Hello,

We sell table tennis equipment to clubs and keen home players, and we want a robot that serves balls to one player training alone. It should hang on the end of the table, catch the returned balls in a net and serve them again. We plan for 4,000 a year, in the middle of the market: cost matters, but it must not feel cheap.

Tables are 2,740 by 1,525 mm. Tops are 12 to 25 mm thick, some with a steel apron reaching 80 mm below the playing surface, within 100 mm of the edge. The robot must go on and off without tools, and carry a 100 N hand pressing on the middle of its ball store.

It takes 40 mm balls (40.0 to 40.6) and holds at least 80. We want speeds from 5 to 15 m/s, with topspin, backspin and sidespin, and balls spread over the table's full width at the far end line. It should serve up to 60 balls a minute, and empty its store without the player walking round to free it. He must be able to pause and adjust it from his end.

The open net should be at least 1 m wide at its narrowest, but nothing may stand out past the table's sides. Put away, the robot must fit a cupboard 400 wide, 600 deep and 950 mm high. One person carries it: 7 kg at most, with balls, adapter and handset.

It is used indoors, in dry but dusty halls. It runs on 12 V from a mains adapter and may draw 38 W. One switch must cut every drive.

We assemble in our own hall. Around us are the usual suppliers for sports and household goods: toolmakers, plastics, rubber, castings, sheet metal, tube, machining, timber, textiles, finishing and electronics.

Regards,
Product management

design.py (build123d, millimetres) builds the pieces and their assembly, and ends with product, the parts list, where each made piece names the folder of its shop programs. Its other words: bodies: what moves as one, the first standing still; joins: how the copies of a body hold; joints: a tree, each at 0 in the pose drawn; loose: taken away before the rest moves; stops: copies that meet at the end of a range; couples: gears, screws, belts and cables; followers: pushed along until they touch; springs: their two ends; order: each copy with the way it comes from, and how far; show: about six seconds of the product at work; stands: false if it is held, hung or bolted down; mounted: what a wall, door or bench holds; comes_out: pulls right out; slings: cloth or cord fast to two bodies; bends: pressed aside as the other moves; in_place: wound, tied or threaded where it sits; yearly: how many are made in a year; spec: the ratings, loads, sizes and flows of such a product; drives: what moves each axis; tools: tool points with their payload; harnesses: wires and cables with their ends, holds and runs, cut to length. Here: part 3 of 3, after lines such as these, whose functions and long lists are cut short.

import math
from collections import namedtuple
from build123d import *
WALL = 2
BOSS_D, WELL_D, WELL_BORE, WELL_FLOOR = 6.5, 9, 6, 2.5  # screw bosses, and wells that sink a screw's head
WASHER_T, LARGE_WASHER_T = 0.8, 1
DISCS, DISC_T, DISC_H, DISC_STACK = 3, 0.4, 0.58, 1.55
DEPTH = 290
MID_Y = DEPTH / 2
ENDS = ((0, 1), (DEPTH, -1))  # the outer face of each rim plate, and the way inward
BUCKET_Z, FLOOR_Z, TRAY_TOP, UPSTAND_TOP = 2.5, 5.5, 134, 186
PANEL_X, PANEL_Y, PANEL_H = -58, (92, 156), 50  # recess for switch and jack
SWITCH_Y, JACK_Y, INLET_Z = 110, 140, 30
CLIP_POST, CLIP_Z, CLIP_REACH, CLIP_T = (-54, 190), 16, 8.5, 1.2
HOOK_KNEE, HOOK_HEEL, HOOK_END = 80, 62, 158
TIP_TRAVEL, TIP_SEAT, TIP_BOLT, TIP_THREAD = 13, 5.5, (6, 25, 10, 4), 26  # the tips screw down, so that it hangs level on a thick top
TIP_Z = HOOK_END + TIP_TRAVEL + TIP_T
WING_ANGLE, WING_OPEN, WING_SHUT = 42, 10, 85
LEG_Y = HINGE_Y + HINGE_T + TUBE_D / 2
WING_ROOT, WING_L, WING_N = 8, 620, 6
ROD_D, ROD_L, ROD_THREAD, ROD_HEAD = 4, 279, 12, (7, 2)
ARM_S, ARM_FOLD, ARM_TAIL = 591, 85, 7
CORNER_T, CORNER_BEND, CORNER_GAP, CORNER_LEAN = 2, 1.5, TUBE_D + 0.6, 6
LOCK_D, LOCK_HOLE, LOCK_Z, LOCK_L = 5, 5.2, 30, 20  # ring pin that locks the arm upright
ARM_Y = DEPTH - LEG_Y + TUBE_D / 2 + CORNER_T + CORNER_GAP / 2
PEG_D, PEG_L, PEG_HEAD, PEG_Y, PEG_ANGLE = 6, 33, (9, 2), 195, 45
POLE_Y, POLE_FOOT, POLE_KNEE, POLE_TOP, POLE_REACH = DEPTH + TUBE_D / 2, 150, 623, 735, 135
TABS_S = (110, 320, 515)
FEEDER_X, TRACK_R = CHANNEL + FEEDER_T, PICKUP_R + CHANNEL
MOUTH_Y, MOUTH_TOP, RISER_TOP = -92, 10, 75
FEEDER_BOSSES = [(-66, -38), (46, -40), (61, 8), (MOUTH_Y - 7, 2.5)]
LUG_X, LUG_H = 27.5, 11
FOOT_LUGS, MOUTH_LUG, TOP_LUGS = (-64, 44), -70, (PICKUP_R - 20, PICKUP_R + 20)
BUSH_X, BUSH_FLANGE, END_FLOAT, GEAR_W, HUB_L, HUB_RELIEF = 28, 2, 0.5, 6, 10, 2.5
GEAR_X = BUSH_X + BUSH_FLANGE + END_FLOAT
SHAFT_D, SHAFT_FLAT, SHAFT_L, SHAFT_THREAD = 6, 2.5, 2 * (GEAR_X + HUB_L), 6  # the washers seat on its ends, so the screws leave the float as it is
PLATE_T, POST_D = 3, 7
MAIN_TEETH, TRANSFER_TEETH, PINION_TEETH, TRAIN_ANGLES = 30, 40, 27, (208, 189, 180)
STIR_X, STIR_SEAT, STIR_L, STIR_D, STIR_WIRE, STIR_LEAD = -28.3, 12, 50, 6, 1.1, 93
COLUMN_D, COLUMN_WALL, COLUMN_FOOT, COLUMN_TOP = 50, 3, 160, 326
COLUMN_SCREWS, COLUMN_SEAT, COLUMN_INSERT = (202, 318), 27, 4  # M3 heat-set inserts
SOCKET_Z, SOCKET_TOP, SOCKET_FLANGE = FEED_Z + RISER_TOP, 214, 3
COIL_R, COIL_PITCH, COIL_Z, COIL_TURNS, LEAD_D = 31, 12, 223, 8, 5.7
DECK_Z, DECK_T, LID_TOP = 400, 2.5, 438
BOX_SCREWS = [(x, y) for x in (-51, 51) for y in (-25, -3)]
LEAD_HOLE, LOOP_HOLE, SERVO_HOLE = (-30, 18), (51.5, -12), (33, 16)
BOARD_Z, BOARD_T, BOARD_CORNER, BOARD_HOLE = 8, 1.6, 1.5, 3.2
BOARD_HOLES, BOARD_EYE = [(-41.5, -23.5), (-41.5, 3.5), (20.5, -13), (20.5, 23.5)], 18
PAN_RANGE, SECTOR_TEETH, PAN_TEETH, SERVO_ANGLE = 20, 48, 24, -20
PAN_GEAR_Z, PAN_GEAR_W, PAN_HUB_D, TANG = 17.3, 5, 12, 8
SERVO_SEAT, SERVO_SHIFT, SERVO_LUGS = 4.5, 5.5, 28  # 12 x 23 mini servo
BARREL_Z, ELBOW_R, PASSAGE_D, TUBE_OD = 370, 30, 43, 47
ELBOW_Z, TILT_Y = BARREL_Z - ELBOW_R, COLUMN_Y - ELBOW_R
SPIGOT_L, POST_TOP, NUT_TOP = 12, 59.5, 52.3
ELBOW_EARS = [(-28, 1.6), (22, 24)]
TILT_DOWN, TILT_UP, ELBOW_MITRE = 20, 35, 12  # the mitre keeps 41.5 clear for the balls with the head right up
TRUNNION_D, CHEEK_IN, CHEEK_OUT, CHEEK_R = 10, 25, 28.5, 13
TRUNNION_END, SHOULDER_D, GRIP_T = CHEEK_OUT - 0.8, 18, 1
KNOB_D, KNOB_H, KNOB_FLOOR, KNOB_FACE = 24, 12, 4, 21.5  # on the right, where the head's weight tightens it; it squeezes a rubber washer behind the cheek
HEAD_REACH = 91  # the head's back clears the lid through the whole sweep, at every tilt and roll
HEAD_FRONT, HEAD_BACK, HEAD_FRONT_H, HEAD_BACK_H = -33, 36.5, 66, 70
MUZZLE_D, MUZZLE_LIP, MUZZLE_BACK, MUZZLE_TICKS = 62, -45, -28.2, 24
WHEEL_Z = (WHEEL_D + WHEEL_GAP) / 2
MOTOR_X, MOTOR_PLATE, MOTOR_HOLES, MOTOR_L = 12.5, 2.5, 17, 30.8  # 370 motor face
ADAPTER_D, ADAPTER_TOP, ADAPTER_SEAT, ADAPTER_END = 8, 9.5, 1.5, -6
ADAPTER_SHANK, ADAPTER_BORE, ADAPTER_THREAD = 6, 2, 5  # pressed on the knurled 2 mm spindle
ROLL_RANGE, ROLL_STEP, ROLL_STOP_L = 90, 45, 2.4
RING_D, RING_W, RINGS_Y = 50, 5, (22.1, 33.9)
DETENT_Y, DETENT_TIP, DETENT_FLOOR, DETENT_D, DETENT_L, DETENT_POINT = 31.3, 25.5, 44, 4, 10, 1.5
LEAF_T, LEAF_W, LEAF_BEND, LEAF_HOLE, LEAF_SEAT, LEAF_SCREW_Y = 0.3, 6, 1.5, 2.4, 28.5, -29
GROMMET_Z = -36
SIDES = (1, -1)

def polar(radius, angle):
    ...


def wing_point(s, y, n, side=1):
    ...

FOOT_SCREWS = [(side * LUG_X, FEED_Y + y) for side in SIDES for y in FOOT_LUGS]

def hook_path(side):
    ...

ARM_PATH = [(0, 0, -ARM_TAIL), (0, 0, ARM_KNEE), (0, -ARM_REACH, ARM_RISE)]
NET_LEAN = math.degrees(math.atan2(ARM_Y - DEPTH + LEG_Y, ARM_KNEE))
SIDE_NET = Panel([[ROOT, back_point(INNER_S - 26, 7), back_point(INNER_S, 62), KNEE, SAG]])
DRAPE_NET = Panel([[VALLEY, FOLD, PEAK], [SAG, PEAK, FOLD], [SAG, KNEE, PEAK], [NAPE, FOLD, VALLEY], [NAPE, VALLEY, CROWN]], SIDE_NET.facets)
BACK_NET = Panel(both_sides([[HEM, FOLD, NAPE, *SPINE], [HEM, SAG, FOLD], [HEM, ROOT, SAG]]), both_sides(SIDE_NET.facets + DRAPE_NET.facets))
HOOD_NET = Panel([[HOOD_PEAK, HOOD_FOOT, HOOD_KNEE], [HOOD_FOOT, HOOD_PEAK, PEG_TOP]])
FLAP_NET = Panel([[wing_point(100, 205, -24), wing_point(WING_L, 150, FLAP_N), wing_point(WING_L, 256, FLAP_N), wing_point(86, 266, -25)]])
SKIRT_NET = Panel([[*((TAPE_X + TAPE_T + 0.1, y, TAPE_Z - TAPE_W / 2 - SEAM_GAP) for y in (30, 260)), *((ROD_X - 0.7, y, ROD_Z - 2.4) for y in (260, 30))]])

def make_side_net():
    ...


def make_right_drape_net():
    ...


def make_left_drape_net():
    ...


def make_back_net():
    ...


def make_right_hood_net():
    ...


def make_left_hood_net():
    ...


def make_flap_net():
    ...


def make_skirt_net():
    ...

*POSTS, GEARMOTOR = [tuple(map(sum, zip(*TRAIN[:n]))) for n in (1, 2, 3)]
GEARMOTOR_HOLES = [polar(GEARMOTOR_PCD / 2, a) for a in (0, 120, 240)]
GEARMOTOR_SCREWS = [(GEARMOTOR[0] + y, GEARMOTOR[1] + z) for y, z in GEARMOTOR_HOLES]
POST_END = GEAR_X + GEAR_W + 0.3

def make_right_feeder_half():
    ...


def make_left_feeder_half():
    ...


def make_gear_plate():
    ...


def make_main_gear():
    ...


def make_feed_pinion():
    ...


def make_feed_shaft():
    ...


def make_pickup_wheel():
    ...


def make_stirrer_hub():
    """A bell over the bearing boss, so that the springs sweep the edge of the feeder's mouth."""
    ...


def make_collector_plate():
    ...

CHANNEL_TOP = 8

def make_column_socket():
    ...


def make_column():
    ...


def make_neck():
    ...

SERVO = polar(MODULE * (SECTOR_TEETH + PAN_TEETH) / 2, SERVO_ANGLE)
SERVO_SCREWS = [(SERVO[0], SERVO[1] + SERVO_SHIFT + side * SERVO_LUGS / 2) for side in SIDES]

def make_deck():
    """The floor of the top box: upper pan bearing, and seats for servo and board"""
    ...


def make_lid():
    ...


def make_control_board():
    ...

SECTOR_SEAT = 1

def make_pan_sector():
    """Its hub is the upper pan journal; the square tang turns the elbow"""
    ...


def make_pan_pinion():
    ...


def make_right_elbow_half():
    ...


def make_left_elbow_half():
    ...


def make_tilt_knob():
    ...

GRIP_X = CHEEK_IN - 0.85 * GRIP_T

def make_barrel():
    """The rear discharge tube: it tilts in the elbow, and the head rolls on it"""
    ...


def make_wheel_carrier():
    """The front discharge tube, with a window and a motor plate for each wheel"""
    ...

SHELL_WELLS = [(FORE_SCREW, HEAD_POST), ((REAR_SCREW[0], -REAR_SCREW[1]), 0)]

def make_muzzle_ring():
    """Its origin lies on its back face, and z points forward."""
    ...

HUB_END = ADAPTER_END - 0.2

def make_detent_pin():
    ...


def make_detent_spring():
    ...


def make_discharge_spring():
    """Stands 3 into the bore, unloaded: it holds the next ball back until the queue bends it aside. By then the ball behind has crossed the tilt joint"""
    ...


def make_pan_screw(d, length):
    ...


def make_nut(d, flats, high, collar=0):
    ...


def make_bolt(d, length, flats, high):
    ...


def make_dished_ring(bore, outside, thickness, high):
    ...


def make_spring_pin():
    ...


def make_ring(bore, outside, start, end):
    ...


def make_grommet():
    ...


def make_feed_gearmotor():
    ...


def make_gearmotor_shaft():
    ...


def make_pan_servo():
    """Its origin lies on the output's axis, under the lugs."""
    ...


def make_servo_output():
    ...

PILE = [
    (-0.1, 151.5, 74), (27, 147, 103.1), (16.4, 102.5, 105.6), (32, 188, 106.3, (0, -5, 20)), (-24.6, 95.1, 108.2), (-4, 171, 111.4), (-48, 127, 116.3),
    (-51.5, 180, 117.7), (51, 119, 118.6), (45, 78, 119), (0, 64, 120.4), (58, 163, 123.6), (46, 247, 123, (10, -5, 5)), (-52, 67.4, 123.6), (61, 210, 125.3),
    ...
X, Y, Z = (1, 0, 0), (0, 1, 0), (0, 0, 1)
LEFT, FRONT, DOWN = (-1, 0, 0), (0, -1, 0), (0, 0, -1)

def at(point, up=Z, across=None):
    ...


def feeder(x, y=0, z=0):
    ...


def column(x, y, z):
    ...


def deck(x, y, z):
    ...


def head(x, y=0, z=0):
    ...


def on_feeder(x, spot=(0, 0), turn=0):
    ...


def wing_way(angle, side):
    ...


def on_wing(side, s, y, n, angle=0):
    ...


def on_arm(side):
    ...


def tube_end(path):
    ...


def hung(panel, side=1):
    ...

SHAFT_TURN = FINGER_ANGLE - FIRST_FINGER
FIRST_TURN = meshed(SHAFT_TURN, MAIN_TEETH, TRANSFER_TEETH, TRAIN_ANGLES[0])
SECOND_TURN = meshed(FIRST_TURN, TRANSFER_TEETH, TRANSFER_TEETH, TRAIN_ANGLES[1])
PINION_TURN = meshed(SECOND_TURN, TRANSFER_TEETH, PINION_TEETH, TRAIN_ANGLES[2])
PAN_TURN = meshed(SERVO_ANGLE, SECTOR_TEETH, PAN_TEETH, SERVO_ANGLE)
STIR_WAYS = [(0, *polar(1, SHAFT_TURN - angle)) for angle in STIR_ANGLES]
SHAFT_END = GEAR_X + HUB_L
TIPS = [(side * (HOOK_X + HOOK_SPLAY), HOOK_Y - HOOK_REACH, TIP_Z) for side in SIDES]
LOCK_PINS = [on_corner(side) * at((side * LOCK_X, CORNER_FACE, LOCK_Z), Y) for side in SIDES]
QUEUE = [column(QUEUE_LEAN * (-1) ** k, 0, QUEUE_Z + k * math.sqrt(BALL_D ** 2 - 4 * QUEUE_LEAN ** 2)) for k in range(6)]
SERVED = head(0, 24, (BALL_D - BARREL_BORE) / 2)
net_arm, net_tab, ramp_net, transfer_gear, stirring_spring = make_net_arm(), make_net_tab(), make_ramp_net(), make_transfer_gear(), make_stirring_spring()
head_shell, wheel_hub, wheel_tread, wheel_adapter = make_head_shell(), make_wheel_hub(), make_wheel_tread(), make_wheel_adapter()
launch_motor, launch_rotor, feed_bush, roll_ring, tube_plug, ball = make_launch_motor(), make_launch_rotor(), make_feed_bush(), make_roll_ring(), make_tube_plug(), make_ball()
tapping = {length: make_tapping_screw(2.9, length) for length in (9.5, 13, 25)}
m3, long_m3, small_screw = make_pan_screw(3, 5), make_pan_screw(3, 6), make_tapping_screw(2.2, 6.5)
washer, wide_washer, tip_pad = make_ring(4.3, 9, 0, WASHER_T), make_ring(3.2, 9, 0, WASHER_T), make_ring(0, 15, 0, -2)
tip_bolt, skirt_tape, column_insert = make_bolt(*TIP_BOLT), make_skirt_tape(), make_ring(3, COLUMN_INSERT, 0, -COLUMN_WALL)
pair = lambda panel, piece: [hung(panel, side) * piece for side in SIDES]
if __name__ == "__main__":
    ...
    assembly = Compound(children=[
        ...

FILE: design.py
        *pair(SIDE_NET, make_side_net()),  # Side net
        hung(DRAPE_NET) * make_right_drape_net(),  # Right drape net-1
        hung(DRAPE_NET, -1) * make_left_drape_net(),  # Left drape net-1
        hung(BACK_NET) * make_back_net(),  # Back net-1
        hung(HOOD_NET) * make_right_hood_net(),  # Right hood net-1
        hung(HOOD_NET, -1) * make_left_hood_net(),  # Left hood net-1
        *pair(FLAP_NET, make_flap_net()),  # Flap net
        *pair(SKIRT_NET, make_skirt_net()),  # Skirt net
        *[on_wing(side, s, DEPTH - LEG_Y, WING_N) * Rot(-side * NET_LEAN, 0, 0) * net_tab for side in SIDES for s in TABS_S],  # Net tab
        at(feeder(0)) * make_right_feeder_half(),  # Right feeder half-1
        at(feeder(0)) * make_left_feeder_half(),  # Left feeder half-1
        *[at(feeder(-WELL_FLOOR, *spot), LEFT) * tapping[13] for spot in FEEDER_BOSSES],  # Feeder screw
        *[at((x, y, BUCKET_Z), DOWN) * tapping[13] for x, y in FOOT_SCREWS],  # Foot screw
        *[at(feeder(side * BUSH_X), (side, 0, 0)) * feed_bush for side in SIDES],  # Feed bush
        on_feeder(0, turn=SHAFT_TURN) * make_feed_shaft(),  # Feed shaft-1
        on_feeder(0, turn=SHAFT_TURN) * make_pickup_wheel(),  # Pickup wheel-1
        on_feeder(0, turn=SHAFT_TURN) * at((0, 0, 0), X, Z) * make_spring_pin(),  # Pickup pin-1
        on_feeder(FEEDER_X) * make_gear_plate(),  # Gear plate-1
        *[on_feeder(FEEDER_X + PLATE_T, spot) * tapping[13] for spot in FEEDER_BOSSES],  # Plate screw
        on_feeder(FEEDER_X, GEARMOTOR) * make_feed_gearmotor(),  # Feed gearmotor-1
        on_feeder(FEEDER_X, GEARMOTOR, PINION_TURN) * make_gearmotor_shaft(),  # Gearmotor shaft-1
        *[on_feeder(FEEDER_X + PLATE_T, spot) * long_m3 for spot in GEARMOTOR_SCREWS],  # Gearmotor screw, nylon patch
        on_feeder(GEAR_X, turn=SHAFT_TURN) * make_main_gear(),  # Main gear-1
        *[on_feeder(GEAR_X, spot, turn) * transfer_gear for spot, turn in zip(POSTS, (FIRST_TURN, SECOND_TURN))],  # Transfer gear
        on_feeder(GEAR_X, GEARMOTOR, PINION_TURN) * make_feed_pinion(),  # Feed pinion-1
        on_feeder(SHAFT_END, GEARMOTOR) * make_dished_ring(SHAFT_D - 0.2, 15, 0.25, 1.3),  # Pinion clip-1
        *[on_feeder(POST_END, spot) * wide_washer for spot in POSTS],  # Post washer
        *[on_feeder(POST_END + WASHER_T, spot) * tapping[9.5] for spot in POSTS],  # Post screw
        *[at(feeder(side * SHAFT_END), (side, 0, 0)) * wide_washer for side in SIDES],  # Shaft washer
        *[at(feeder(side * (SHAFT_END + WASHER_T)), (side, 0, 0)) * m3 for side in SIDES],  # Shaft screw, nylon patch
        at(feeder(-GEAR_X), LEFT, (0, *polar(1, SHAFT_TURN))) * make_stirrer_hub(),  # Stirrer hub-1
        *[at(feeder(STIR_X), way) * Pos(0, 0, STIR_SEAT) * stirring_spring for way in STIR_WAYS],  # Stirring spring
        at(feeder(0, 0, MOUTH_TOP)) * make_collector_plate(),  # Collector plate-1
        *[at(feeder(side * LUG_X, MOUTH_LUG, MOUTH_TOP + WALL)) * tapping[9.5] for side in SIDES],  # Collector screw
        at(column(0, 0, SOCKET_Z)) * make_column_socket(),  # Column socket-1
        *[at(feeder(side * LUG_X, y, RISER_TOP + SOCKET_FLANGE)) * tapping[13] for side in SIDES for y in TOP_LUGS],  # Socket screw
        at(column(0, 0, COLUMN_FOOT)) * make_column(),  # Column-1
        *[at(column(side * COLUMN_D / 2, 0, z), (side, 0, 0)) * column_insert for z in COLUMN_SCREWS for side in SIDES],  # Column insert
        *[at(column(side * COLUMN_SEAT, 0, z), (side, 0, 0)) * m3 for z in COLUMN_SCREWS for side in SIDES],  # Column screw, nylon patch
        at(column(0, 0, COLUMN_TOP)) * make_neck(),  # Neck-1
        at(deck(0, 0, 0)) * make_deck(),  # Deck-1
        at(deck(0, 0, DECK_T)) * make_lid(),  # Lid-1
        *[at(deck(x, y, -WALL), DOWN) * tapping[25] for x, y in BOX_SCREWS],  # Lid screw
        at(deck(0, 0, BOARD_Z)) * make_control_board(),  # Control board-1
        *[at(deck(x, y, BOARD_Z + BOARD_T)) * tapping[9.5] for x, y in BOARD_HOLES],  # Board screw
        at(deck(*SERVO, SERVO_SEAT)) * make_pan_servo(),  # Pan servo-1
        at(deck(*SERVO, SERVO_SEAT)) * Rot(0, 0, PAN_TURN) * make_servo_output(),  # Servo output-1
        *[at(deck(x, y, SERVO_SEAT + 2)) * small_screw for x, y in SERVO_SCREWS],  # Servo screw
        at(deck(*SERVO, PAN_GEAR_Z)) * Rot(0, 0, PAN_TURN) * make_pan_pinion(),  # Pan pinion-1
        at(deck(*SERVO, PAN_GEAR_Z + PAN_GEAR_W)) * make_pan_screw(2.5, 5),  # Pinion screw, nylon patch-1
        at(deck(0, 0, 0)) * make_pan_sector(),  # Pan sector-1
        at(deck(0, 0, SECTOR_SEAT)) * make_pan_screw(3, 12),  # Sector screw, nylon patch-1
        at(column(0, 0, ELBOW_Z + NUT_TOP), DOWN) * make_nut(3, 5.5, 2.4),  # Sector nut-1
        at(column(0, 0, ELBOW_Z)) * make_right_elbow_half(),  # Right elbow half-1
        at(column(0, 0, ELBOW_Z)) * make_left_elbow_half(),  # Left elbow half-1
        *[at(column(-WELL_FLOOR, y, ELBOW_Z + z), LEFT) * tapping[9.5] for y, z in ELBOW_EARS],  # Elbow screw
        at(head(0, HEAD_REACH)) * make_barrel(),  # Barrel-1
        at(head(GRIP_X, HEAD_REACH), X) * make_ring(TRUNNION_D, SHOULDER_D, 0, GRIP_T),  # Tilt friction washer-1
        at(head(TRUNNION_END, HEAD_REACH), X) * make_ring(4, 5, 0, -6),  # Knob insert-1
        at(head(CHEEK_OUT, HEAD_REACH), X) * make_tilt_knob(),  # Tilt knob-1
        at(head(CHEEK_OUT + KNOB_FLOOR, HEAD_REACH), X) * make_bolt(4, 10, 7, 2.8),  # Knob bolt-1
        at(head(-LEAF_SEAT, HEAD_REACH + LEAF_SCREW_Y), Z, Y) * make_discharge_spring(),  # Discharge spring-1
        at(head(-LEAF_SEAT - LEAF_T, HEAD_REACH + LEAF_SCREW_Y), LEFT) * small_screw,  # Leaf screw-1
        *[at(head(0, y), Y) * roll_ring for y in RINGS_Y],  # Roll bush
        at(head(0)) * make_wheel_carrier(),  # Wheel carrier-1
        *[at(head(0), (0, 0, side), (side, 0, 0)) * head_shell for side in SIDES],  # Head shell
        *[at(head(side * (x + WELL_FLOOR), y, side * z), (side, 0, 0)) * tapping[13] for side in SIDES for (y, z), x in SHELL_WELLS],  # Shell screw
        at(head(0, MUZZLE_BACK), FRONT) * make_muzzle_ring(),  # Muzzle ring-1
        at(head(DETENT_TIP, DETENT_Y), X) * make_detent_pin(),  # Detent pin-1
        at(head(DETENT_TIP + DETENT_L, DETENT_Y), X) * make_detent_spring(),  # Detent spring-1
        at(head(0, HEAD_BACK - WALL / 2, GROMMET_Z), Y) * make_grommet(),  # Head grommet-1
        *[at(head(side * MOTOR_X, 0, side * WHEEL_Z), (side, 0, 0)) * launch_motor for side in SIDES],  # Launch motor
        *[at(head(side * MOTOR_X, 0, side * WHEEL_Z), (side, 0, 0)) * launch_rotor for side in SIDES],  # Launch rotor
        *[at(head(side * (MOTOR_X - MOTOR_PLATE), way * MOTOR_HOLES / 2, side * WHEEL_Z), (-side, 0, 0)) * m3 for side in SIDES for way in SIDES],  # Motor screw, nylon patch
        *[at(head(0, 0, side * WHEEL_Z), (side, 0, 0)) * wheel_adapter for side in SIDES],  # Wheel adapter
        *[at(head(0, 0, side * WHEEL_Z), (side, 0, 0)) * wheel_hub for side in SIDES],  # Wheel hub
        *[at(head(0, 0, side * WHEEL_Z), (side, 0, 0)) * wheel_tread for side in SIDES],  # Wheel tread
        *[at(head(side * HUB_END, 0, side * WHEEL_Z), (-side, 0, 0)) * wide_washer for side in SIDES],  # Wheel washer
        *[at(head(side * (HUB_END - WASHER_T), 0, side * WHEEL_Z), (-side, 0, 0)) * m3 for side in SIDES],  # Wheel screw, nylon patch
        *[at(centre[:3]) * ball for centre in [SERVED, *QUEUE, *PILE]],  # Ball
    ])


# Wiring
# 12 V, 3.2 A from an outside mains adapter: jack, rocker switch (the stop: it cuts every drive), base lead, inline plug, coiled lead, J1, 3 A fuse.
#   Feed motor: limited to 0.5 A by bridge U3, by J1 and the same two leads. At that limit the controller backs the wheel off, and sounds the alarm if the jam stays.
#   Launch motors: 0.7 A each, ramped up by Q1 and Q2, by J2 and the head lead. The controller reads each one's shunt in the pulse, and ends the pulse at 0.9 A.
#   The run-up takes up to 2.8 s at that limit; after 4 s at it the controller stops wheels and feed, and sounds the alarm. Should it fail, a 1.1 A resettable fuse in each motor's supply opens.
# 5 V, 2 A from step-down converter U1: controller, sounder and 433 MHz receiver with its helical aerial on the board; pan servo, 0.4 A and 0.7 A stalled, by J3 and its own lead.
# The handset, which sets speeds, feed rate and sweep, is a bought EV1527 remote and is left out like the adapter

def on_coil(angle, z=None, radius=COIL_R):
    """A point of the lead where it winds round the column; at 270 degrees it first crosses the front."""
    return column(*polar(radius, angle), z or COIL_Z + COIL_PITCH * (angle - 270) / 360)


WHEELS = ((1, 1, "top"), (2, -1, "bottom"))
LEAD_CORES = (("VIN", "red", 2), ("GND", "black", 2), ("FEED_B", "blue", 0.4), ("FEED_A", "yellow", 0.4))
CHANNEL_Y, CLIP_EYE = 32, (CLIP_POST[0] + CLIP_REACH, CLIP_POST[1], CLIP_Z + LEAD_D / 2 + CLIP_T)
INLINE = {"by": "Micro-Fit 2x2", "at": column(0, CHANNEL_Y, 178), "row": X, "after": "@head unit"}  # the head unit comes off by this plug and two screws
BASE_WAY = [(-45, 210, 20), (-43, 234, 24), (-39, 253, 42), (-39, 263.5, 64), (-37, 270, 86), (-24, 272, 100), *(column(x, CHANNEL_Y, z) for x, z in ((-7, 111), (0, 129)))]
COIL_WAY = [on_coil(96, 205), on_coil(116, 215), *(on_coil(angle) for angle in range(150, 360 * COIL_TURNS + 91, 30)), on_coil(111, 313.6, 32), on_coil(130.5, 316.5, 33.8), on_coil(144, 324.5, 34.8),
            *(column(*LEAD_HOLE, z) for z in (336, 346, 360, 385))]


def lead(kind, start, end):
    return {"kind": kind, "d": LEAD_D, "colour": "white", "from": start, "to": end, "cores": [[net, str(n), str(n), colour, amps] for n, (net, colour, amps) in enumerate(LEAD_CORES, 1)]}


HARNESSES = [
    {"name": "Base lead", "after": "Clip screw-1",
     "ends": {"jack": {"on": "Power jack-1", "by": "solder", "at": (PANEL_X + 13, JACK_Y, INLET_Z), "out": X, "row": Y, "pitch": 4},
              "switch": {"on": "Power switch-1", "by": "solder", "at": (PANEL_X + 17.1, SWITCH_Y, INLET_Z), "out": X, "row": Y, "pitch": 7},
              "feed": {"on": "Feed gearmotor-1", "by": "spade 2.8", "at": feeder(FEEDER_X - 50, *GEARMOTOR), "out": LEFT, "row": Y, "pitch": 22},
              "foot": {"by": "strip", "at": (CLIP_EYE[0], CLIP_EYE[1] - 22, CLIP_EYE[2]), "along": Y},
              "socket": {**INLINE, "out": DOWN, "mates": "Coiled lead.plug"}},
     "holds": {"fork": {"at": (-41, 153, 18), "along": Y},
               "clip": {"by": "Lead clip-1", "at": CLIP_EYE, "along": Y},
               "channel": {"by": "glue", "on": "Column socket-1", "at": column(0, CHANNEL_Y, SOCKET_Z + CHANNEL_TOP / 2), "along": Z, "after": "Socket screw-1"}},
     "runs": [["jack", 28, "fork"], ["switch", 60, (-32, 125, 20), "fork"], ["feed", 115, (-48, 90, 28), (-46, 110, 13), "fork"], ["fork", 16, "foot", 22, "clip"],
              {"via": ["clip", 196, *BASE_WAY, "channel"], "dressed": True}, ["channel", 21, "socket"]],
     "wires": [["INLET", "jack.1", "switch.1", "0.5 mm2 red", 2], ["VIN", "switch.2", "foot.1", "0.5 mm2 red", 2], ["GND", "jack.2", "foot.2", "0.5 mm2 black", 2],
               ["FEED_B", "feed.1", "foot.3", "0.5 mm2 blue", 0.4], ["FEED_A", "feed.2", "foot.4", "0.5 mm2 yellow", 0.4]],
     "cables": [lead("4x0.5 white cable", "foot", "socket")]},
    {"name": "Coiled lead", "after": "@deck",
     "ends": {"plug": {**INLINE, "out": Z, "mates": "Base lead.socket"},
              "top": {"by": "strip", "at": deck(*LEAD_HOLE, 21), "along": Z},
              "board": {"board": "Control board-1", "ref": "J1"}},
     "holds": {"deck tie": {"tie": "Deck-1", "at": deck(*LEAD_HOLE, 7), "along": Z}},
     "runs": [{"via": ["plug", 1651, *COIL_WAY, "deck tie"], "dressed": True}, ["deck tie", 14, "top", 28, deck(-30, 11, 29), "board"]],
     "wires": [[net, f"top.{n}", f"board.{n}", f"0.5 mm2 {colour}", amps] for n, (net, colour, amps) in enumerate(LEAD_CORES, 1)],
     "cables": [lead("4x0.5 white coiled cable", "plug", "top")]},

    {"name": "Head lead", "after": "Muzzle ring-1",
     "ends": {"board": {"board": "Control board-1", "ref": "J2", "after": "@deck"},
              **{name: {"on": f"Launch motor-{n}", "by": "solder", "at": head(side * (MOTOR_X + MOTOR_L + 3.5), 0, side * WHEEL_Z), "out": (side, 0, 0), "row": Z, "pitch": 18}
                 for n, side, name in WHEELS}},
     "holds": {"dab": {"by": "glue", "on": "Deck-1", "at": deck(44, 3, DECK_T + 1.4), "along": Y, "after": "@deck"},
               "deck tie": {"tie": "Deck-1", "at": deck(*LOOP_HOLE, 7), "along": Z, "after": "@deck"},
               "grommet": {"by": "Head grommet-1", "at": head(0, HEAD_BACK - WALL / 2, GROMMET_Z), "along": Y}},
     "runs": [["board", 60, deck(18, 23, 24), deck(40, 15, 12), "dab"], {"via": ["dab", 29, deck(43.5, -5, 7), deck(45, -9, 12.5), deck(48.5, -11, 14.5), deck(51, -12, 12), "deck tie"], "dressed": True},
              {"via": ["deck tie", 190, (58, 220, 350), (52, 202, 318), (20, 181, 318), "grommet"], "cover": "white sleeve"},
              ["grommet", 120, head(20, 27, -32), head(32, 18, -5), head(45, 16, 28), "top"], ["grommet", 75, head(-20, 28, -36), head(-46, 17, -40), "bottom"]],
     "wires": [wire for n, _, name in WHEELS for wire in ([name.upper(), f"board.{2 * n - 1}", f"{name}.1", "AWG26 silicone white", 0.7],
                                                          [f"{name.upper()}_12V", f"board.{2 * n}", f"{name}.2", "AWG26 silicone red", 0.7])]},
    {"name": "Servo lead", "after": "Board screw-4",
     "ends": {"servo": {"on": "Pan servo-1", "by": "lead", "at": deck(SERVO[0], SERVO[1] + SERVO_SHIFT + 11.4, SERVO_SEAT - 12), "out": Y, "row": X, "pitch": 1},
              "board": {"board": "Control board-1", "ref": "J3"}},
     "runs": [{"via": ["servo", 65, deck(*SERVO_HOLE, 1), deck(28, 14, 20), deck(15, 14, 26), "board"], "cover": "bonded"}],
     "wires": [["GND", "servo.1", "board.1", "AWG28 brown", 0.4], ["+5V", "servo.2", "board.2", "AWG28 red", 0.4], ["SERVO", "servo.3", "board.3", "AWG28 orange", 0.01]]},
]


def copies(name, *numbers):
    return [f"{name}-{n}" for n in numbers]


def each(name, count):
    return copies(name, *range(1, count + 1))


def first(*names):
    return [f"{name}-1" for name in names]


def made(material, finish, *names, **more):
    return {name: {"folder": name.lower().replace(" ", "_"), "material": material, "finish": finish, **more} for name in names}


def bought(what, *names, **more):
    return {name: {"bought": what, **more} for name in names}


def thread(d, pitch, start, end, male=False):
    return {"male": male, "d": d, "pitch": pitch, "from": start, "to": end}


def tip_thread(side):
    x, y, z = hook_path(side)[-1]
    return thread(TIP_BOLT[0], 1, (x, y, z), (x, y, z - TIP_THREAD))


def put(what, way=None, travel=40):
    return {"put": [what] if isinstance(what, str) else what, **({"from": way, "travel": travel} if way else {})}


def group(name, way, travel, *steps):
    return {"group": name, "steps": steps}, put("@" + name, way, travel)


def hinge(name, on, moves, point, axis, **more):
    return {"name": name, "type": "hinge", "on": on, "moves": moves, "at": point, "axis": axis, **more}


HANDS = ((1, 1, "right"), (2, -1, "left"))
PANELS = ("Right drape net", "Left drape net", "Back net", "Right hood net", "Left hood net")
PILED, DROP_Z = {f"Ball-{n}": place for n, place in enumerate(PILE, len(QUEUE) + 2)}, 265
LAUNCH_MOTOR = "RK-370 brushed DC motor 12 V 8 W 10000 rpm with knurled spindle and suppression capacitor"
FEED_MOTOR = "37 mm geared DC motor 12 V 150:1 34 rpm 0.52 N m with suppression capacitor"
PAN_SERVO = "MG90S metal gear servo 5 V 0.2 N m with potentiometer"
BLACK, GREY, PAINT, CLOTH = "#1c1c1e plastic", "#303032 plastic", "black paint", "#2a2a2a fabric"

product = {
    "name": "Table tennis serving robot",
    "yearly": 4000,
    "pieces": {
        **made("ABS", BLACK, "Bucket", "Right feeder half", "Left feeder half", "Gear plate", "Collector plate", "Column socket", "Column", "Neck", "Barrel", "Wheel carrier", "Wheel hub"),
        **made("ABS", GREY, "Deck", "Lid", "Head shell", "Muzzle ring"),
        **made("PA6-GF30", GREY, "Tongue"),
        **made("PA6-GF30", BLACK, "Hinge block", "Right elbow half", "Left elbow half"),
        **made("acetal (POM)", "white plastic", "Main gear", "Feed pinion", "Stirrer hub", "Pan sector", "Detent pin"),
        **made("acetal (POM)", BLACK, "Tilt knob"),
        **made("PA6", "#e8e0c8 plastic", "Transfer gear", "Pan pinion"),
        **made("TPU", "white plastic", "Pickup wheel"),
        **made("foam", "grey rubber", "Wheel tread"),
        **made("rubber", "black rubber", "Hook tip", "Tongue pad"),
        **made("steel DC01", PAINT, "Rim plate", "Tongue bracket", "Hinge plate", "Pole plate", "Right corner joint", "Left corner joint"),
        **made("structural steel S355", PAINT, "Right hook", threads=[tip_thread(1)]),
        **made("structural steel S355", PAINT, "Left hook", threads=[tip_thread(-1)]),
        **made("structural steel S355", PAINT, "Right wing frame", "Left wing frame", "Net arm", "Centre pole"),
        **made("mild steel S235", PAINT, "Net peg"),
        **made("mild steel S235", "zinc steel", "Ramp rod", threads=[thread(4, 0.7, (0, 0, ROD_THREAD - ROD_L), (0, 0, -ROD_L), True)]),
        **made("stainless steel 303", "stainless steel", "Feed shaft", threads=[thread(3, 0.5, (0, 0, side * SHAFT_L / 2), (0, 0, side * (SHAFT_L / 2 - SHAFT_THREAD))) for side in SIDES]),
        **made("brass C360", "brass", "Wheel adapter", threads=[thread(3, 0.5, (0, 0, ADAPTER_END), (0, 0, ADAPTER_END + ADAPTER_THREAD))]),
        **made("stainless steel 304", "stainless steel", "Stirring spring", flexible=True),
        **made("stainless steel 304", "stainless steel", "Detent spring"),
        **made("stainless spring steel 301", "stainless steel", "Discharge spring", flexible=True),
        **made("fabric", CLOTH, *PANELS, "Side net", "Flap net", "Skirt net", "Ramp net", "Net tab", "Pole pocket", "Frame loop", "Peg sleeve"),
        **made("fabric", CLOTH, "Arm loop", "Leg loop", folder="frame_loop"),
        **made("FR4", "green plastic", "Control board"),
        **bought(LAUNCH_MOTOR, "Launch motor", finish="zinc steel", grams=38, threads=[thread(3, 0.5, (side * MOTOR_HOLES / 2, 0, 0), (side * MOTOR_HOLES / 2, 0, 3.2)) for side in SIDES]),
        **bought(LAUNCH_MOTOR, "Launch rotor", finish="copper", grams=17),
        **bought(FEED_MOTOR, "Feed gearmotor", finish="zinc steel", grams=172, threads=[thread(3, 0.5, (x, y, 0), (x, y, -5)) for x, y in GEARMOTOR_HOLES]),
        **bought(FEED_MOTOR, "Gearmotor shaft", finish="steel", grams=9),
        **bought(PAN_SERVO, "Pan servo", finish="#3a2a5a plastic", grams=13),
        **bought(PAN_SERVO, "Servo output", finish="brass", grams=1, threads=[thread(2.5, 0.45, (0, 0, 16), (0, 0, 11.5))]),
        **bought("SWITCH rocker", "Power switch", finish=BLACK),
        **bought("JACK 5.5x2.1", "Power jack"),
        **bought("ISO4035 M8x1", "Jack nut"),
        **bought("sintered bronze flanged bush 6 x 10 x 8", "Feed bush", finish="bronze", material="sintered bronze", grams=4),
        **bought("split PTFE guide ring 47 x 50 x 5", "Roll bush", finish="white plastic", material="PTFE", grams=2.4, flexible=True),
        **bought("rubber grommet 3 x 6 x 2", "Head grommet", finish="black rubber", material="rubber", grams=0.3),
        **bought("ribbed plug for 10 x 2 tube", "Tube plug", finish=BLACK, material="LDPE", grams=0.5),
        **bought("nylon P-clip for 5.7 mm cable", "Lead clip", finish="white plastic", material="PA6", grams=0.5),
        **bought("FOOT 15x2", "Tip pad", finish="white rubber"),
        **bought("table tennis ball 40 mm", "Ball", finish="#ffbe28 plastic", material="ABS", grams=2.7, prop=True),
        **bought("ISO7045 M4x8", "Block screw, nylon patch"),
        **bought("ISO7045 M4x12", "Rim screw", "Tongue screw"),
        **bought("ISO7045 M4x16", "Pole plate screw"),
        **bought("ISO7045 M4x20", "Hinge screw"),
        **bought("ISO7045 M4x25", "Pole screw"),
        **bought("ISO7045 M4x30", "Hook screw"),
        **bought("ISO7045 M4x35", "Arm screw"),
        **bought("ROD M4x120", "Cross bolt"),
        **bought("ISO7045 M3x5", "Shaft screw, nylon patch", "Motor screw, nylon patch", "Wheel screw, nylon patch", "Column screw, nylon patch"),
        **bought("ISO7045 M3x6", "Gearmotor screw, nylon patch"),
        **bought("ISO7045 M3x12", "Sector screw, nylon patch"),
        **bought("ISO7045 M2.5x5", "Pinion screw, nylon patch"),
        **bought("ISO4017 M4x10", "Knob bolt"),
        **bought("ISO4017 M6x25", "Tip bolt"),
        **bought("TAPPING 2.9x9.5", "Post screw", "Collector screw", "Board screw", "Elbow screw", "Clip screw"),
        **bought("TAPPING 2.9x13", "Feeder screw", "Foot screw", "Plate screw", "Socket screw", "Shell screw"),
        **bought("TAPPING 2.9x25", "Lid screw"),
        **bought("TAPPING 2.2x6.5", "Servo screw", "Leaf screw"),
        **bought("ISO4032 M4", "Block nut"),
        **bought("ISO4032 M3", "Sector nut"),
        **bought("ISO10511 M4", "Rim nut", "Tongue nut", "Rod nut", "Hook nut", "Cross bolt nut", "Hinge nut", "Arm nut", "Pole nut"),
        **bought("NYLON M4", "Friction washer"),
        **bought("large washer DIN 9021 4.3 x 12 x 1", "Rim washer", "Hinge washer", finish="zinc steel", material="mild steel S235", grams=0.77),
        **bought("disc spring 12 x 4.2 x 0.4", "Hinge disc spring", finish="blackened steel", material="spring steel", grams=0.3, flexible=True),
        **bought("ring-pull detent pin 5 x 20, with spring ball", "Lock pin", finish="zinc steel", material="steel C45", grams=6),
        **bought("rubber washer 10 x 18 x 1", "Tilt friction washer", finish="black rubber", material="rubber NBR", grams=0.2),
        **bought("push-on retaining clip for 6 mm shafts", "Pinion clip", finish="blackened steel", material="spring steel", grams=0.3, flexible=True),
        **bought("self-adhesive hook tape 6 x 200", "Skirt tape", finish=CLOTH, material="fabric", grams=0.6),
        **bought("large washer DIN 9021 3.2 x 9 x 0.8", "Post washer", "Shaft washer", "Wheel washer", finish="zinc steel", material="mild steel S235", grams=0.35),
        **bought("INSERT M4x6", "Knob insert"),
        **bought("INSERT M3x3", "Column insert"),
        **bought("slotted spring pin ISO 8752 2 x 14", "Pickup pin", finish="blackened steel", material="spring steel", grams=0.2),
    },
    "bodies": {
        "frame": ["Bucket-1"],
        "pickup": first("Feed shaft", "Pickup wheel", "Pickup pin", "Main gear", "Stirrer hub") + each("Stirring spring", 3) + each("Shaft washer", 2) + each("Shaft screw, nylon patch", 2),
        "rear transfer gear": ["Transfer gear-1"],
        "front transfer gear": ["Transfer gear-2"],
        "feed pinion": first("Feed pinion", "Gearmotor shaft", "Pinion clip"),
        "pan pinion": first("Pan pinion", "Servo output", "Pinion screw, nylon patch"),
        "elbow": first("Right elbow half", "Left elbow half", "Pan sector", "Sector screw, nylon patch", "Sector nut") + each("Elbow screw", 2),
        "barrel": first("Barrel", "Tilt friction washer", "Knob insert", "Tilt knob", "Knob bolt", "Discharge spring", "Leaf screw"),
        "head": first("Wheel carrier", "Muzzle ring", "Detent spring", "Head grommet") + each("Head shell", 2) + each("Shell screw", 4) + each("Launch motor", 2)
                + each("Motor screw, nylon patch", 4) + each("Roll bush", 2),
        "detent": ["Detent pin-1"],
        **{f"{name} wheel": [f"{piece}-{n}" for piece in ("Launch rotor", "Wheel adapter", "Wheel hub", "Wheel tread", "Wheel washer", "Wheel screw, nylon patch")] for n, _, name in WHEELS},
        **{f"{name} wing": first(*(f"{name.title()} {piece}" for piece in ("wing frame", "corner joint", "drape net"))) + copies("Hinge plate", 2 * n - 1, 2 * n) + copies("Ramp rod", 2 * n - 1, 2 * n)
           + copies("Rod nut", 2 * n - 1, 2 * n) + copies("Frame loop", 2 * n - 1, 2 * n) + copies("Net tab", *range(3 * n - 2, 3 * n + 1))
           + [f"{piece}-{n}" for piece in ("Net peg", "Peg sleeve", "Leg loop", "Ramp net", "Flap net", "Side net", "Skirt net", "Arm screw", "Arm nut")] for n, _, name in HANDS},
        **{f"{name} net arm": [f"{piece}-{n}" for piece in ("Net arm", "Tube plug", "Pole pocket", "Arm loop")] + first(f"{name.title()} hood net") for n, _, name in HANDS},
        **{f"{name} lock pin": [f"Lock pin-{n}"] for n, _, name in HANDS},
        **{f"{name} hook tip": [f"{piece}-{n}" for piece in ("Tip bolt", "Hook tip", "Tip pad")] for n, _, name in HANDS},
        "served ball": ["Ball-1"],
    },
    "joins": [
        ["Power switch-1", "Bucket-1", "snap"],
        ["Tongue pad-1", "Tongue-1", "glue"],
        ["Tube plug-3", "Centre pole-1", "press"],
        ["Pickup pin-1", "Feed shaft-1", "press"],
        ["Feed pinion-1", "Gearmotor shaft-1", "press"],
        ["Pinion clip-1", "Gearmotor shaft-1", "clamp"],
        ["Knob insert-1", "Barrel-1", "press"], *[[insert, "Column-1", "press"] for insert in each("Column insert", 4)],  # knurled, and melted in
        *[[tape, "Bucket-1", "glue"] for tape in each("Skirt tape", 2)],
        ["Knob bolt-1", "Tilt knob-1", "press"],
        *[[spring, "Stirrer hub-1", "press"] for spring in each("Stirring spring", 3)],  # screwed on, the coils biting into the pegs
        *[[f"{a}-{n}", f"{b}-{n}", how] for n in (1, 2) for a, b, how in (
            ("Wheel adapter", "Launch rotor", "press"), ("Wheel hub", "Wheel adapter", "press"), ("Wheel tread", "Wheel hub", "glue"),
            ("Hook tip", "Tip bolt", "overmould"), ("Tip pad", "Hook tip", "glue"), ("Tube plug", "Net arm", "press"), ("Skirt net", "Ramp net", "sew"))],
        *[join for n, _, name in HANDS for frame, corner, drape, hood in [first(*(f"{name.title()} {piece}" for piece in ("wing frame", "corner joint", "drape net", "hood net")))] for join in (
            [f"Feed bush-{n}", f"{name.title()} feeder half-1", "press"],
            *([welded, frame, "weld"] for welded in copies("Hinge plate", 2 * n - 1, 2 * n) + [f"Net peg-{n}", corner]),  # MIG
            *([loop, f"Flap net-{n}", "sew"] for loop in copies("Frame loop", 2 * n - 1, 2 * n)),
            *([sewn, f"Side net-{n}", "sew"] for sewn in copies("Net tab", *range(3 * n - 2, 3 * n + 1)) + [f"Leg loop-{n}", drape, "Back net-1"]),
            *([sewn, drape, "sew"] for sewn in (f"Pole pocket-{n}", "Pole pocket-3", "Back net-1")),
            *([sewn, hood, "sew"] for sewn in (f"Pole pocket-{n}", f"Arm loop-{n}", f"Peg sleeve-{n}")))],
        ["Back net-1", "Pole pocket-3", "sew"],
    ],
    "joints": [
        hinge("pickup wheel", "frame", "pickup", feeder(0), X),
        hinge("rear transfer", "frame", "rear transfer gear", feeder(GEAR_X, *POSTS[0]), X),
        hinge("front transfer", "frame", "front transfer gear", feeder(GEAR_X, *POSTS[1]), X),
        hinge("feed", "frame", "feed pinion", feeder(FEEDER_X, *GEARMOTOR), LEFT),
        hinge("pan", "frame", "elbow", column(0, 0, BARREL_Z), Z, range=[-PAN_RANGE, PAN_RANGE]),
        hinge("pan servo", "frame", "pan pinion", deck(*SERVO, PAN_GEAR_Z), Z),
        hinge("tilt", "elbow", "barrel", head(0, HEAD_REACH), LEFT, range=[-TILT_DOWN, TILT_UP], holds_by=["Tilt friction washer-1", "Right elbow half-1"]),
        hinge("spin roll", "barrel", "head", head(0, DETENT_Y), FRONT, range=[-ROLL_RANGE, ROLL_RANGE], holds_by=["Detent pin-1", "Barrel-1"]),
        {"name": "detent", "type": "slide", "on": "head", "moves": "detent", "at": head(DETENT_TIP, DETENT_Y), "axis": X, "range": [0, DETENT_POINT + 0.2]},
        *[hinge(f"{name} wheel", "head", f"{name} wheel", head(side * MOTOR_X, 0, side * WHEEL_Z), (-side, 0, 0)) for _, side, name in WHEELS],
        *[hinge(f"{name} wing", "frame", f"{name} wing", wing_point(0, MID_Y, 0, side), (0, -side, 0), range=[WING_OPEN - WING_ANGLE, WING_SHUT - WING_ANGLE],
                holds_by=[f"Hinge block-{2 * n}", f"Hinge plate-{2 * n}"], after={"right net arm": ARM_FOLD, "left net arm": ARM_FOLD}) for n, side, name in HANDS],  # they open with the arms up, and shut with them folded
        *[hinge(f"{name} net arm", f"{name} wing", f"{name} net arm", wing_point(ARM_S, ARM_Y, WING_N, side), (0, -side, 0), range=[0, ARM_FOLD],
                holds_by=[f"Lock pin-{n}", f"Net arm-{n}"], after={"pan": -side * PAN_RANGE}) for n, side, name in HANDS],  # with the wing open, the head needn't turn aside
        *[{"name": f"{name} lock pin", "type": "slide", "on": f"{name} wing", "moves": f"{name} lock pin", "at": tuple(LOCK_PINS[n - 1].position), "axis": Y, "range": [0, LOCK_L + 5], "loose": True}
          for n, _, name in HANDS],
        *[{"name": f"{name} hook tip", "type": "screw", "on": "frame", "moves": f"{name} hook tip", "at": TIPS[n - 1], "axis": DOWN, "pitch": 1, "comes_out": True,
           "range": [-360 * math.ceil(HOOK_END - TIP_Z + TIP_SEAT + TIP_BOLT[1]), 360 * TIP_TRAVEL]} for n, _, name in HANDS],
        {"name": "serve", "type": "slide", "on": "barrel", "moves": "served ball", "at": SERVED, "axis": FRONT, "range": [0, 500], "loose": True},  # the wheels throw it, and it flies free
    ],
    "stops": [
        *[{"joint": "spin roll", "at": side * ROLL_RANGE, "between": ["Wheel carrier-1", "Barrel-1"]} for side in SIDES],
        *[{"joint": "tilt", "at": angle, "between": ["Barrel-1", "Right elbow half-1"]} for angle in (-TILT_DOWN, TILT_UP)],
        *[{"joint": f"{name} wing", "at": angle - WING_ANGLE, "between": [f"Hinge plate-{2 * n}", f"Hinge screw-{4 * n}"]} for n, _, name in HANDS for angle in (WING_OPEN, WING_SHUT)],
        *[{"joint": f"{name} net arm", "at": angle, "between": [f"Net arm-{n}", f"{name.title()} corner joint-1"]} for n, _, name in HANDS for angle in (0, ARM_FOLD)],
        *[{"joint": f"{name} hook tip", "at": 360 * TIP_TRAVEL, "between": [f"Hook tip-{n}", f"{name.title()} hook-1"]} for n, _, name in HANDS],
    ],
    "couples": [
        {"follows": "front transfer", "drive": "feed", "ratio": PINION_TEETH / TRANSFER_TEETH, "between": ["Transfer gear-2", "Feed pinion-1"]},
        {"follows": "rear transfer", "drive": "front transfer", "ratio": -1, "between": ["Transfer gear-1", "Transfer gear-2"]},
        {"follows": "pickup wheel", "drive": "rear transfer", "ratio": -TRANSFER_TEETH / MAIN_TEETH, "between": ["Main gear-1", "Transfer gear-1"]},
        {"follows": "pan servo", "drive": "pan", "ratio": -SECTOR_TEETH / PAN_TEETH, "between": ["Pan pinion-1", "Pan sector-1"]},
    ],
    "followers": [{"joint": "detent", "between": ["Detent pin-1", "Barrel-1"], "toward": -1}],
    "springs": [{"copy": "Detent spring-1", "from": ["detent", head(DETENT_TIP + DETENT_L, DETENT_Y)], "to": ["head", head(DETENT_FLOOR, DETENT_Y)]}],
    "slings": [  # the hoods are slipped off their pegs to fold the arms
        *[sling for n, _, name in HANDS for sling in (
            [f"Side net-{n}", f"{name} wing", f"{name} net arm"], [f"{name.title()} drape net-1", "frame", f"{name} net arm"], [f"{name.title()} hood net-1", f"{name} wing", f"{name} net arm"])],
        ["Back net-1", "right wing", "left wing"],
    ],
    # The skirts' hems are pressed on their hook tape, and peeled off it to fold the wings
    "bends": [[soft, other] for n, side, name in HANDS for arm, frame in [(f"Net arm-{n}", f"{name.title()} wing frame-1")] for soft, *others in (
        ("Back net-1", arm, frame), (f"Side net-{n}", "Centre pole-1"),
        (f"Skirt net-{n}", "Bucket-1", f"Skirt tape-{n}", *(ball for ball, place in PILED.items() if side * place[0] > 125 and place[2] < 160))) for other in others],
    "drives": [
        {"joint": "feed", "by": ["Feed gearmotor-1", "Gearmotor shaft-1"], "rated": 0.52, "peak": 0.55, "speed": 204},
        {"joint": "pan", "by": ["Pan servo-1", "Servo output-1"], "rated": 0.12, "peak": 0.35, "speed": 150},
        *[{"joint": f"{name} wheel", "by": [f"Launch motor-{n}", f"Launch rotor-{n}"], "rated": 0.006, "peak": 0.0077, "speed": 60000} for n, _, name in WHEELS],
    ],
    "tools": [{"on": "Muzzle ring-1", "at": head(0, MUZZLE_LIP), "payload_kg": 0.0027}],
    "harnesses": HARNESSES,
    "order": [
        put("Bucket-1"), put(first("Power switch", "Power jack"), LEFT), put("Jack nut-1", X, 20), put("Lead clip-1", (0.3, 0, 1), 20), put("Clip screw-1", Z),
        *[step for n, (_, way) in enumerate(ENDS, 1) for out, inward in [((0, -way, 0), (0, way, 0))] for bolts in [(2 * n - 1, 2 * n, 2 * n + 3, 2 * n + 4)] for step in
          group(f"rim {n}", out, 40, put(f"Rim plate-{n}"), put(copies("Hinge block", n, n + 2), inward), put(copies("Block nut", *bolts), inward), put(copies("Block screw, nylon patch", *bolts), out))],
        put(each("Rim screw", 4), FRONT), put(each("Rim washer", 4), Y, 15), put(each("Rim nut", 4), Y, 15), put("Skirt tape-1", X), put("Skirt tape-2", LEFT),
        put("Centre pole-1", Y), *[put(copy, (0, -POLE_REACH, POLE_TOP - POLE_KNEE), 180) for copy in ("Pole pocket-3", "Tube plug-3")],
        put("Pole plate-1", Y), put(copies("Rim screw", 5, 6, 7, 8) + each("Pole plate screw", 4) + ["Pole screw-1"], Y),
        put(copies("Rim washer", *range(9, 18)), FRONT, 25), put(copies("Rim nut", 5, 6, 7, 8) + each("Pole nut", 5), FRONT, 25),
        *group("feed unit", Z, 200,
               put("Right feeder half-1"), put("Feed bush-1", X),
               *group("pickup", LEFT, 70, put("Feed shaft-1"), put("Pickup wheel-1", X, 60), put("Pickup pin-1", (0, *polar(1, SHAFT_TURN)))),
               put("Left feeder half-1", LEFT, 60), put("Feed bush-2", LEFT), put(each("Feeder screw", 4), LEFT),
               *group("feed drive", X, 80, put("Gear plate-1"), put(first("Feed gearmotor", "Gearmotor shaft"), LEFT), put(each("Gearmotor screw, nylon patch", 3), X)),
               put(each("Plate screw", 4), X), *[put(gear, X) for gear in ("Feed pinion-1", "Transfer gear-2", "Transfer gear-1", "Main gear-1")],
               put(each("Post washer", 2) + first("Shaft washer", "Pinion clip"), X), put(each("Post screw", 2) + ["Shaft screw, nylon patch-1"], X),
               *group("stirrer", LEFT, 40, put("Stirrer hub-1"), *[put(spring, way) for spring, way in zip(each("Stirring spring", 3), STIR_WAYS)]),
               put("Shaft washer-2", LEFT), put("Shaft screw, nylon patch-2", LEFT)),
        put(each("Foot screw", 4), DOWN), put("Collector plate-1", Z, 130), put(each("Collector screw", 2), Z), put("Column socket-1", Z, 60), put(each("Socket screw", 4), Z),
        *[put(f"Ball-{n + 2}", Z, 130) for n in range(len(QUEUE))],  # the feeder itself fills the column
        *group("head unit", Z, 180,
               put("Column-1"), put(copies("Column insert", 1, 3), X), put(copies("Column insert", 2, 4), LEFT),
               put("Neck-1", Z), put("Column screw, nylon patch-3", X), put("Column screw, nylon patch-4", LEFT),
               *group("head", Z, 140,
                      put("Wheel carrier-1"),
                      *[step for n, side, name in WHEELS for inward in [(-side, 0, 0)] for step in (
                          put([f"Launch motor-{n}", f"Launch rotor-{n}"], (side, 0, 0)), put(copies("Motor screw, nylon patch", 2 * n - 1, 2 * n), inward), put(f"Wheel adapter-{n}", inward),
                          *group(f"{name} wheel", inward, 50, put(f"Wheel hub-{n}"), put(f"Wheel tread-{n}", inward)),
                          put(f"Wheel washer-{n}", inward), put(f"Wheel screw, nylon patch-{n}", inward))],
                      put("Roll bush-1", Y),
                      *group("barrel", Y, 30, put("Barrel-1"), put("Knob insert-1", X), put("Discharge spring-1", LEFT), put("Leaf screw-1", LEFT), {"put": ["Roll bush-2"], "in_place": "opened"}),
                      put("Muzzle ring-1", FRONT), put("Head shell-2", LEFT, 70), put(copies("Shell screw", 3, 4), LEFT, 70), put("Head grommet-1", X),
                      *group("right shell", X, 70, put("Head shell-1"), put("Detent spring-1", LEFT), put("Detent pin-1", LEFT)), put(each("Shell screw", 2), X, 70),
                      put("Tilt friction washer-1", X), put("Right elbow half-1", X), put("Sector nut-1", LEFT), put("Left elbow half-1", LEFT), put(each("Elbow screw", 2), LEFT)),
               *group("knob", X, 40, put("Tilt knob-1"), put("Knob bolt-1", X)),
               *group("deck", Z, 40, put("Deck-1"), put(first("Pan servo", "Servo output"), Z), put(each("Servo screw", 2), Z), put("Control board-1", Z), put(each("Board screw", 4), Z)),
               *[put(copy, Z) for copy in first("Pan sector", "Sector screw, nylon patch", "Pan pinion", "Pinion screw, nylon patch", "Lid")], put(each("Lid screw", 4), DOWN)),
        put("Column screw, nylon patch-1", X), put("Column screw, nylon patch-2", LEFT),
        *group("tongue", Z, 60, put("Tongue bracket-1"), put("Tongue-1", Z), put("Tongue pad-1", DOWN), put(each("Tongue screw", 2), FRONT), put(each("Tongue nut", 2), Y),
               put("Cross bolt-1", LEFT, 130), put("Cross bolt nut-1", X), put("Cross bolt nut-2", LEFT)),
        put(first("Right hook", "Left hook"), FRONT), put(each("Hook screw", 4), FRONT), put(copies("Rim washer", 5, 6, 7, 8), Y), put(each("Hook nut", 4), Y),
        *[step for n, _, name in HANDS for step in group(f"{name} hook tip", Z, 40, put(f"Tip bolt-{n}"), put(f"Hook tip-{n}", Z), put(f"Tip pad-{n}", Z))],  # the tip is moulded on
        *[step for n, side, name in HANDS for step in group(
            f"{name} wing", wing_way(0, side), 80,
            put(f"{name.title()} wing frame-1"), put(f"Hinge plate-{2 * n - 1}", FRONT), put(f"Hinge plate-{2 * n}", Y), put(f"Net peg-{n}", wing_way(PEG_ANGLE, side)),
            put(f"{name.title()} corner joint-1", Y),
            put(f"Ramp net-{n}", wing_way(-90, side)), put(copies("Ramp rod", 2 * n - 1, 2 * n), Y, 300), put(copies("Rod nut", 2 * n - 1, 2 * n), FRONT),
            put(f"Net arm-{n}", wing_way(90 + CORNER_LEAN, side), 55), put(f"Arm screw-{n}", FRONT), put([f"Arm nut-{n}", f"Lock pin-{n}"], Y),
            *[put(f"{piece}-{n}", tuple(Plane(on_arm(side) * tube_end(ARM_PATH)).z_dir), 180) for piece in ("Pole pocket", "Tube plug")])],
        *[step for bolts, out, inward in (((1, 2, 5, 6), FRONT, Y), ((3, 4, 7, 8), Y, FRONT)) for step in (
            put(copies("Hinge screw", *bolts), out), *(put(copies(piece, *bolts), inward, 15) for piece in ("Friction washer", "Hinge washer")),
            *(put(copies("Hinge disc spring", *(bolt + 8 * k for bolt in bolts)), inward, 15) for k in range(DISCS)), put(copies("Hinge nut", *bolts), inward, 15))],
        # The net is sewn whole, pulled over the poles and closed round the frames by hook-and-loop tabs
        *[{"put": [copy], "in_place": "tied"} for copy in [*each("Side net", 2), *first(*PANELS), *each("Flap net", 2), *each("Skirt net", 2), *each("Net tab", 6), *each("Frame loop", 4), *each("Arm loop", 2), *each("Leg loop", 2), *each("Peg sleeve", 2)]],
        put("Ball-1", FRONT, 120),  # it comes up the column like the rest
        *[{"put": [ball], "path": [*aside, (0, 0, DROP_Z - z - sum(step[2] for step in aside)), (0, -1.2 * DEPTH, 0)]} for ball, (_, _, z, *aside) in PILED.items()],
    ],
    "show": [
        {"move": {"right wing": WING_OPEN - WING_ANGLE, "left wing": WING_OPEN - WING_ANGLE}, "seconds": 1},
        {"move": {"tilt": 15, "top wheel": 720, "bottom wheel": 360}, "seconds": 1},
        {"move": {"pan": -PAN_RANGE, "feed": 120, "top wheel": 2160, "bottom wheel": 1080}, "seconds": 1},
        {"move": {"pan": PAN_RANGE, "feed": 360, "top wheel": 4320, "bottom wheel": 2160}, "seconds": 1.5},
        {"move": {"spin roll": ROLL_RANGE, "pan": 0, "top wheel": 5760, "bottom wheel": 2880}, "seconds": 1},
        {"move": {"feed": 480, "serve": 500, "top wheel": 7200, "bottom wheel": 3600}, "seconds": 0.8, "steady": True},
        {"move": {"spin roll": 0, "tilt": 0, "top wheel": 7920, "bottom wheel": 3960, "right wing": 0, "left wing": 0}, "seconds": 1},
    ],
    "stands": False,
    "mounted": ["Tongue pad-1", "Tip pad-1", "Tip pad-2"],
    "spec": {"grams": 6300, "volts": 12, "watts": 38},
}
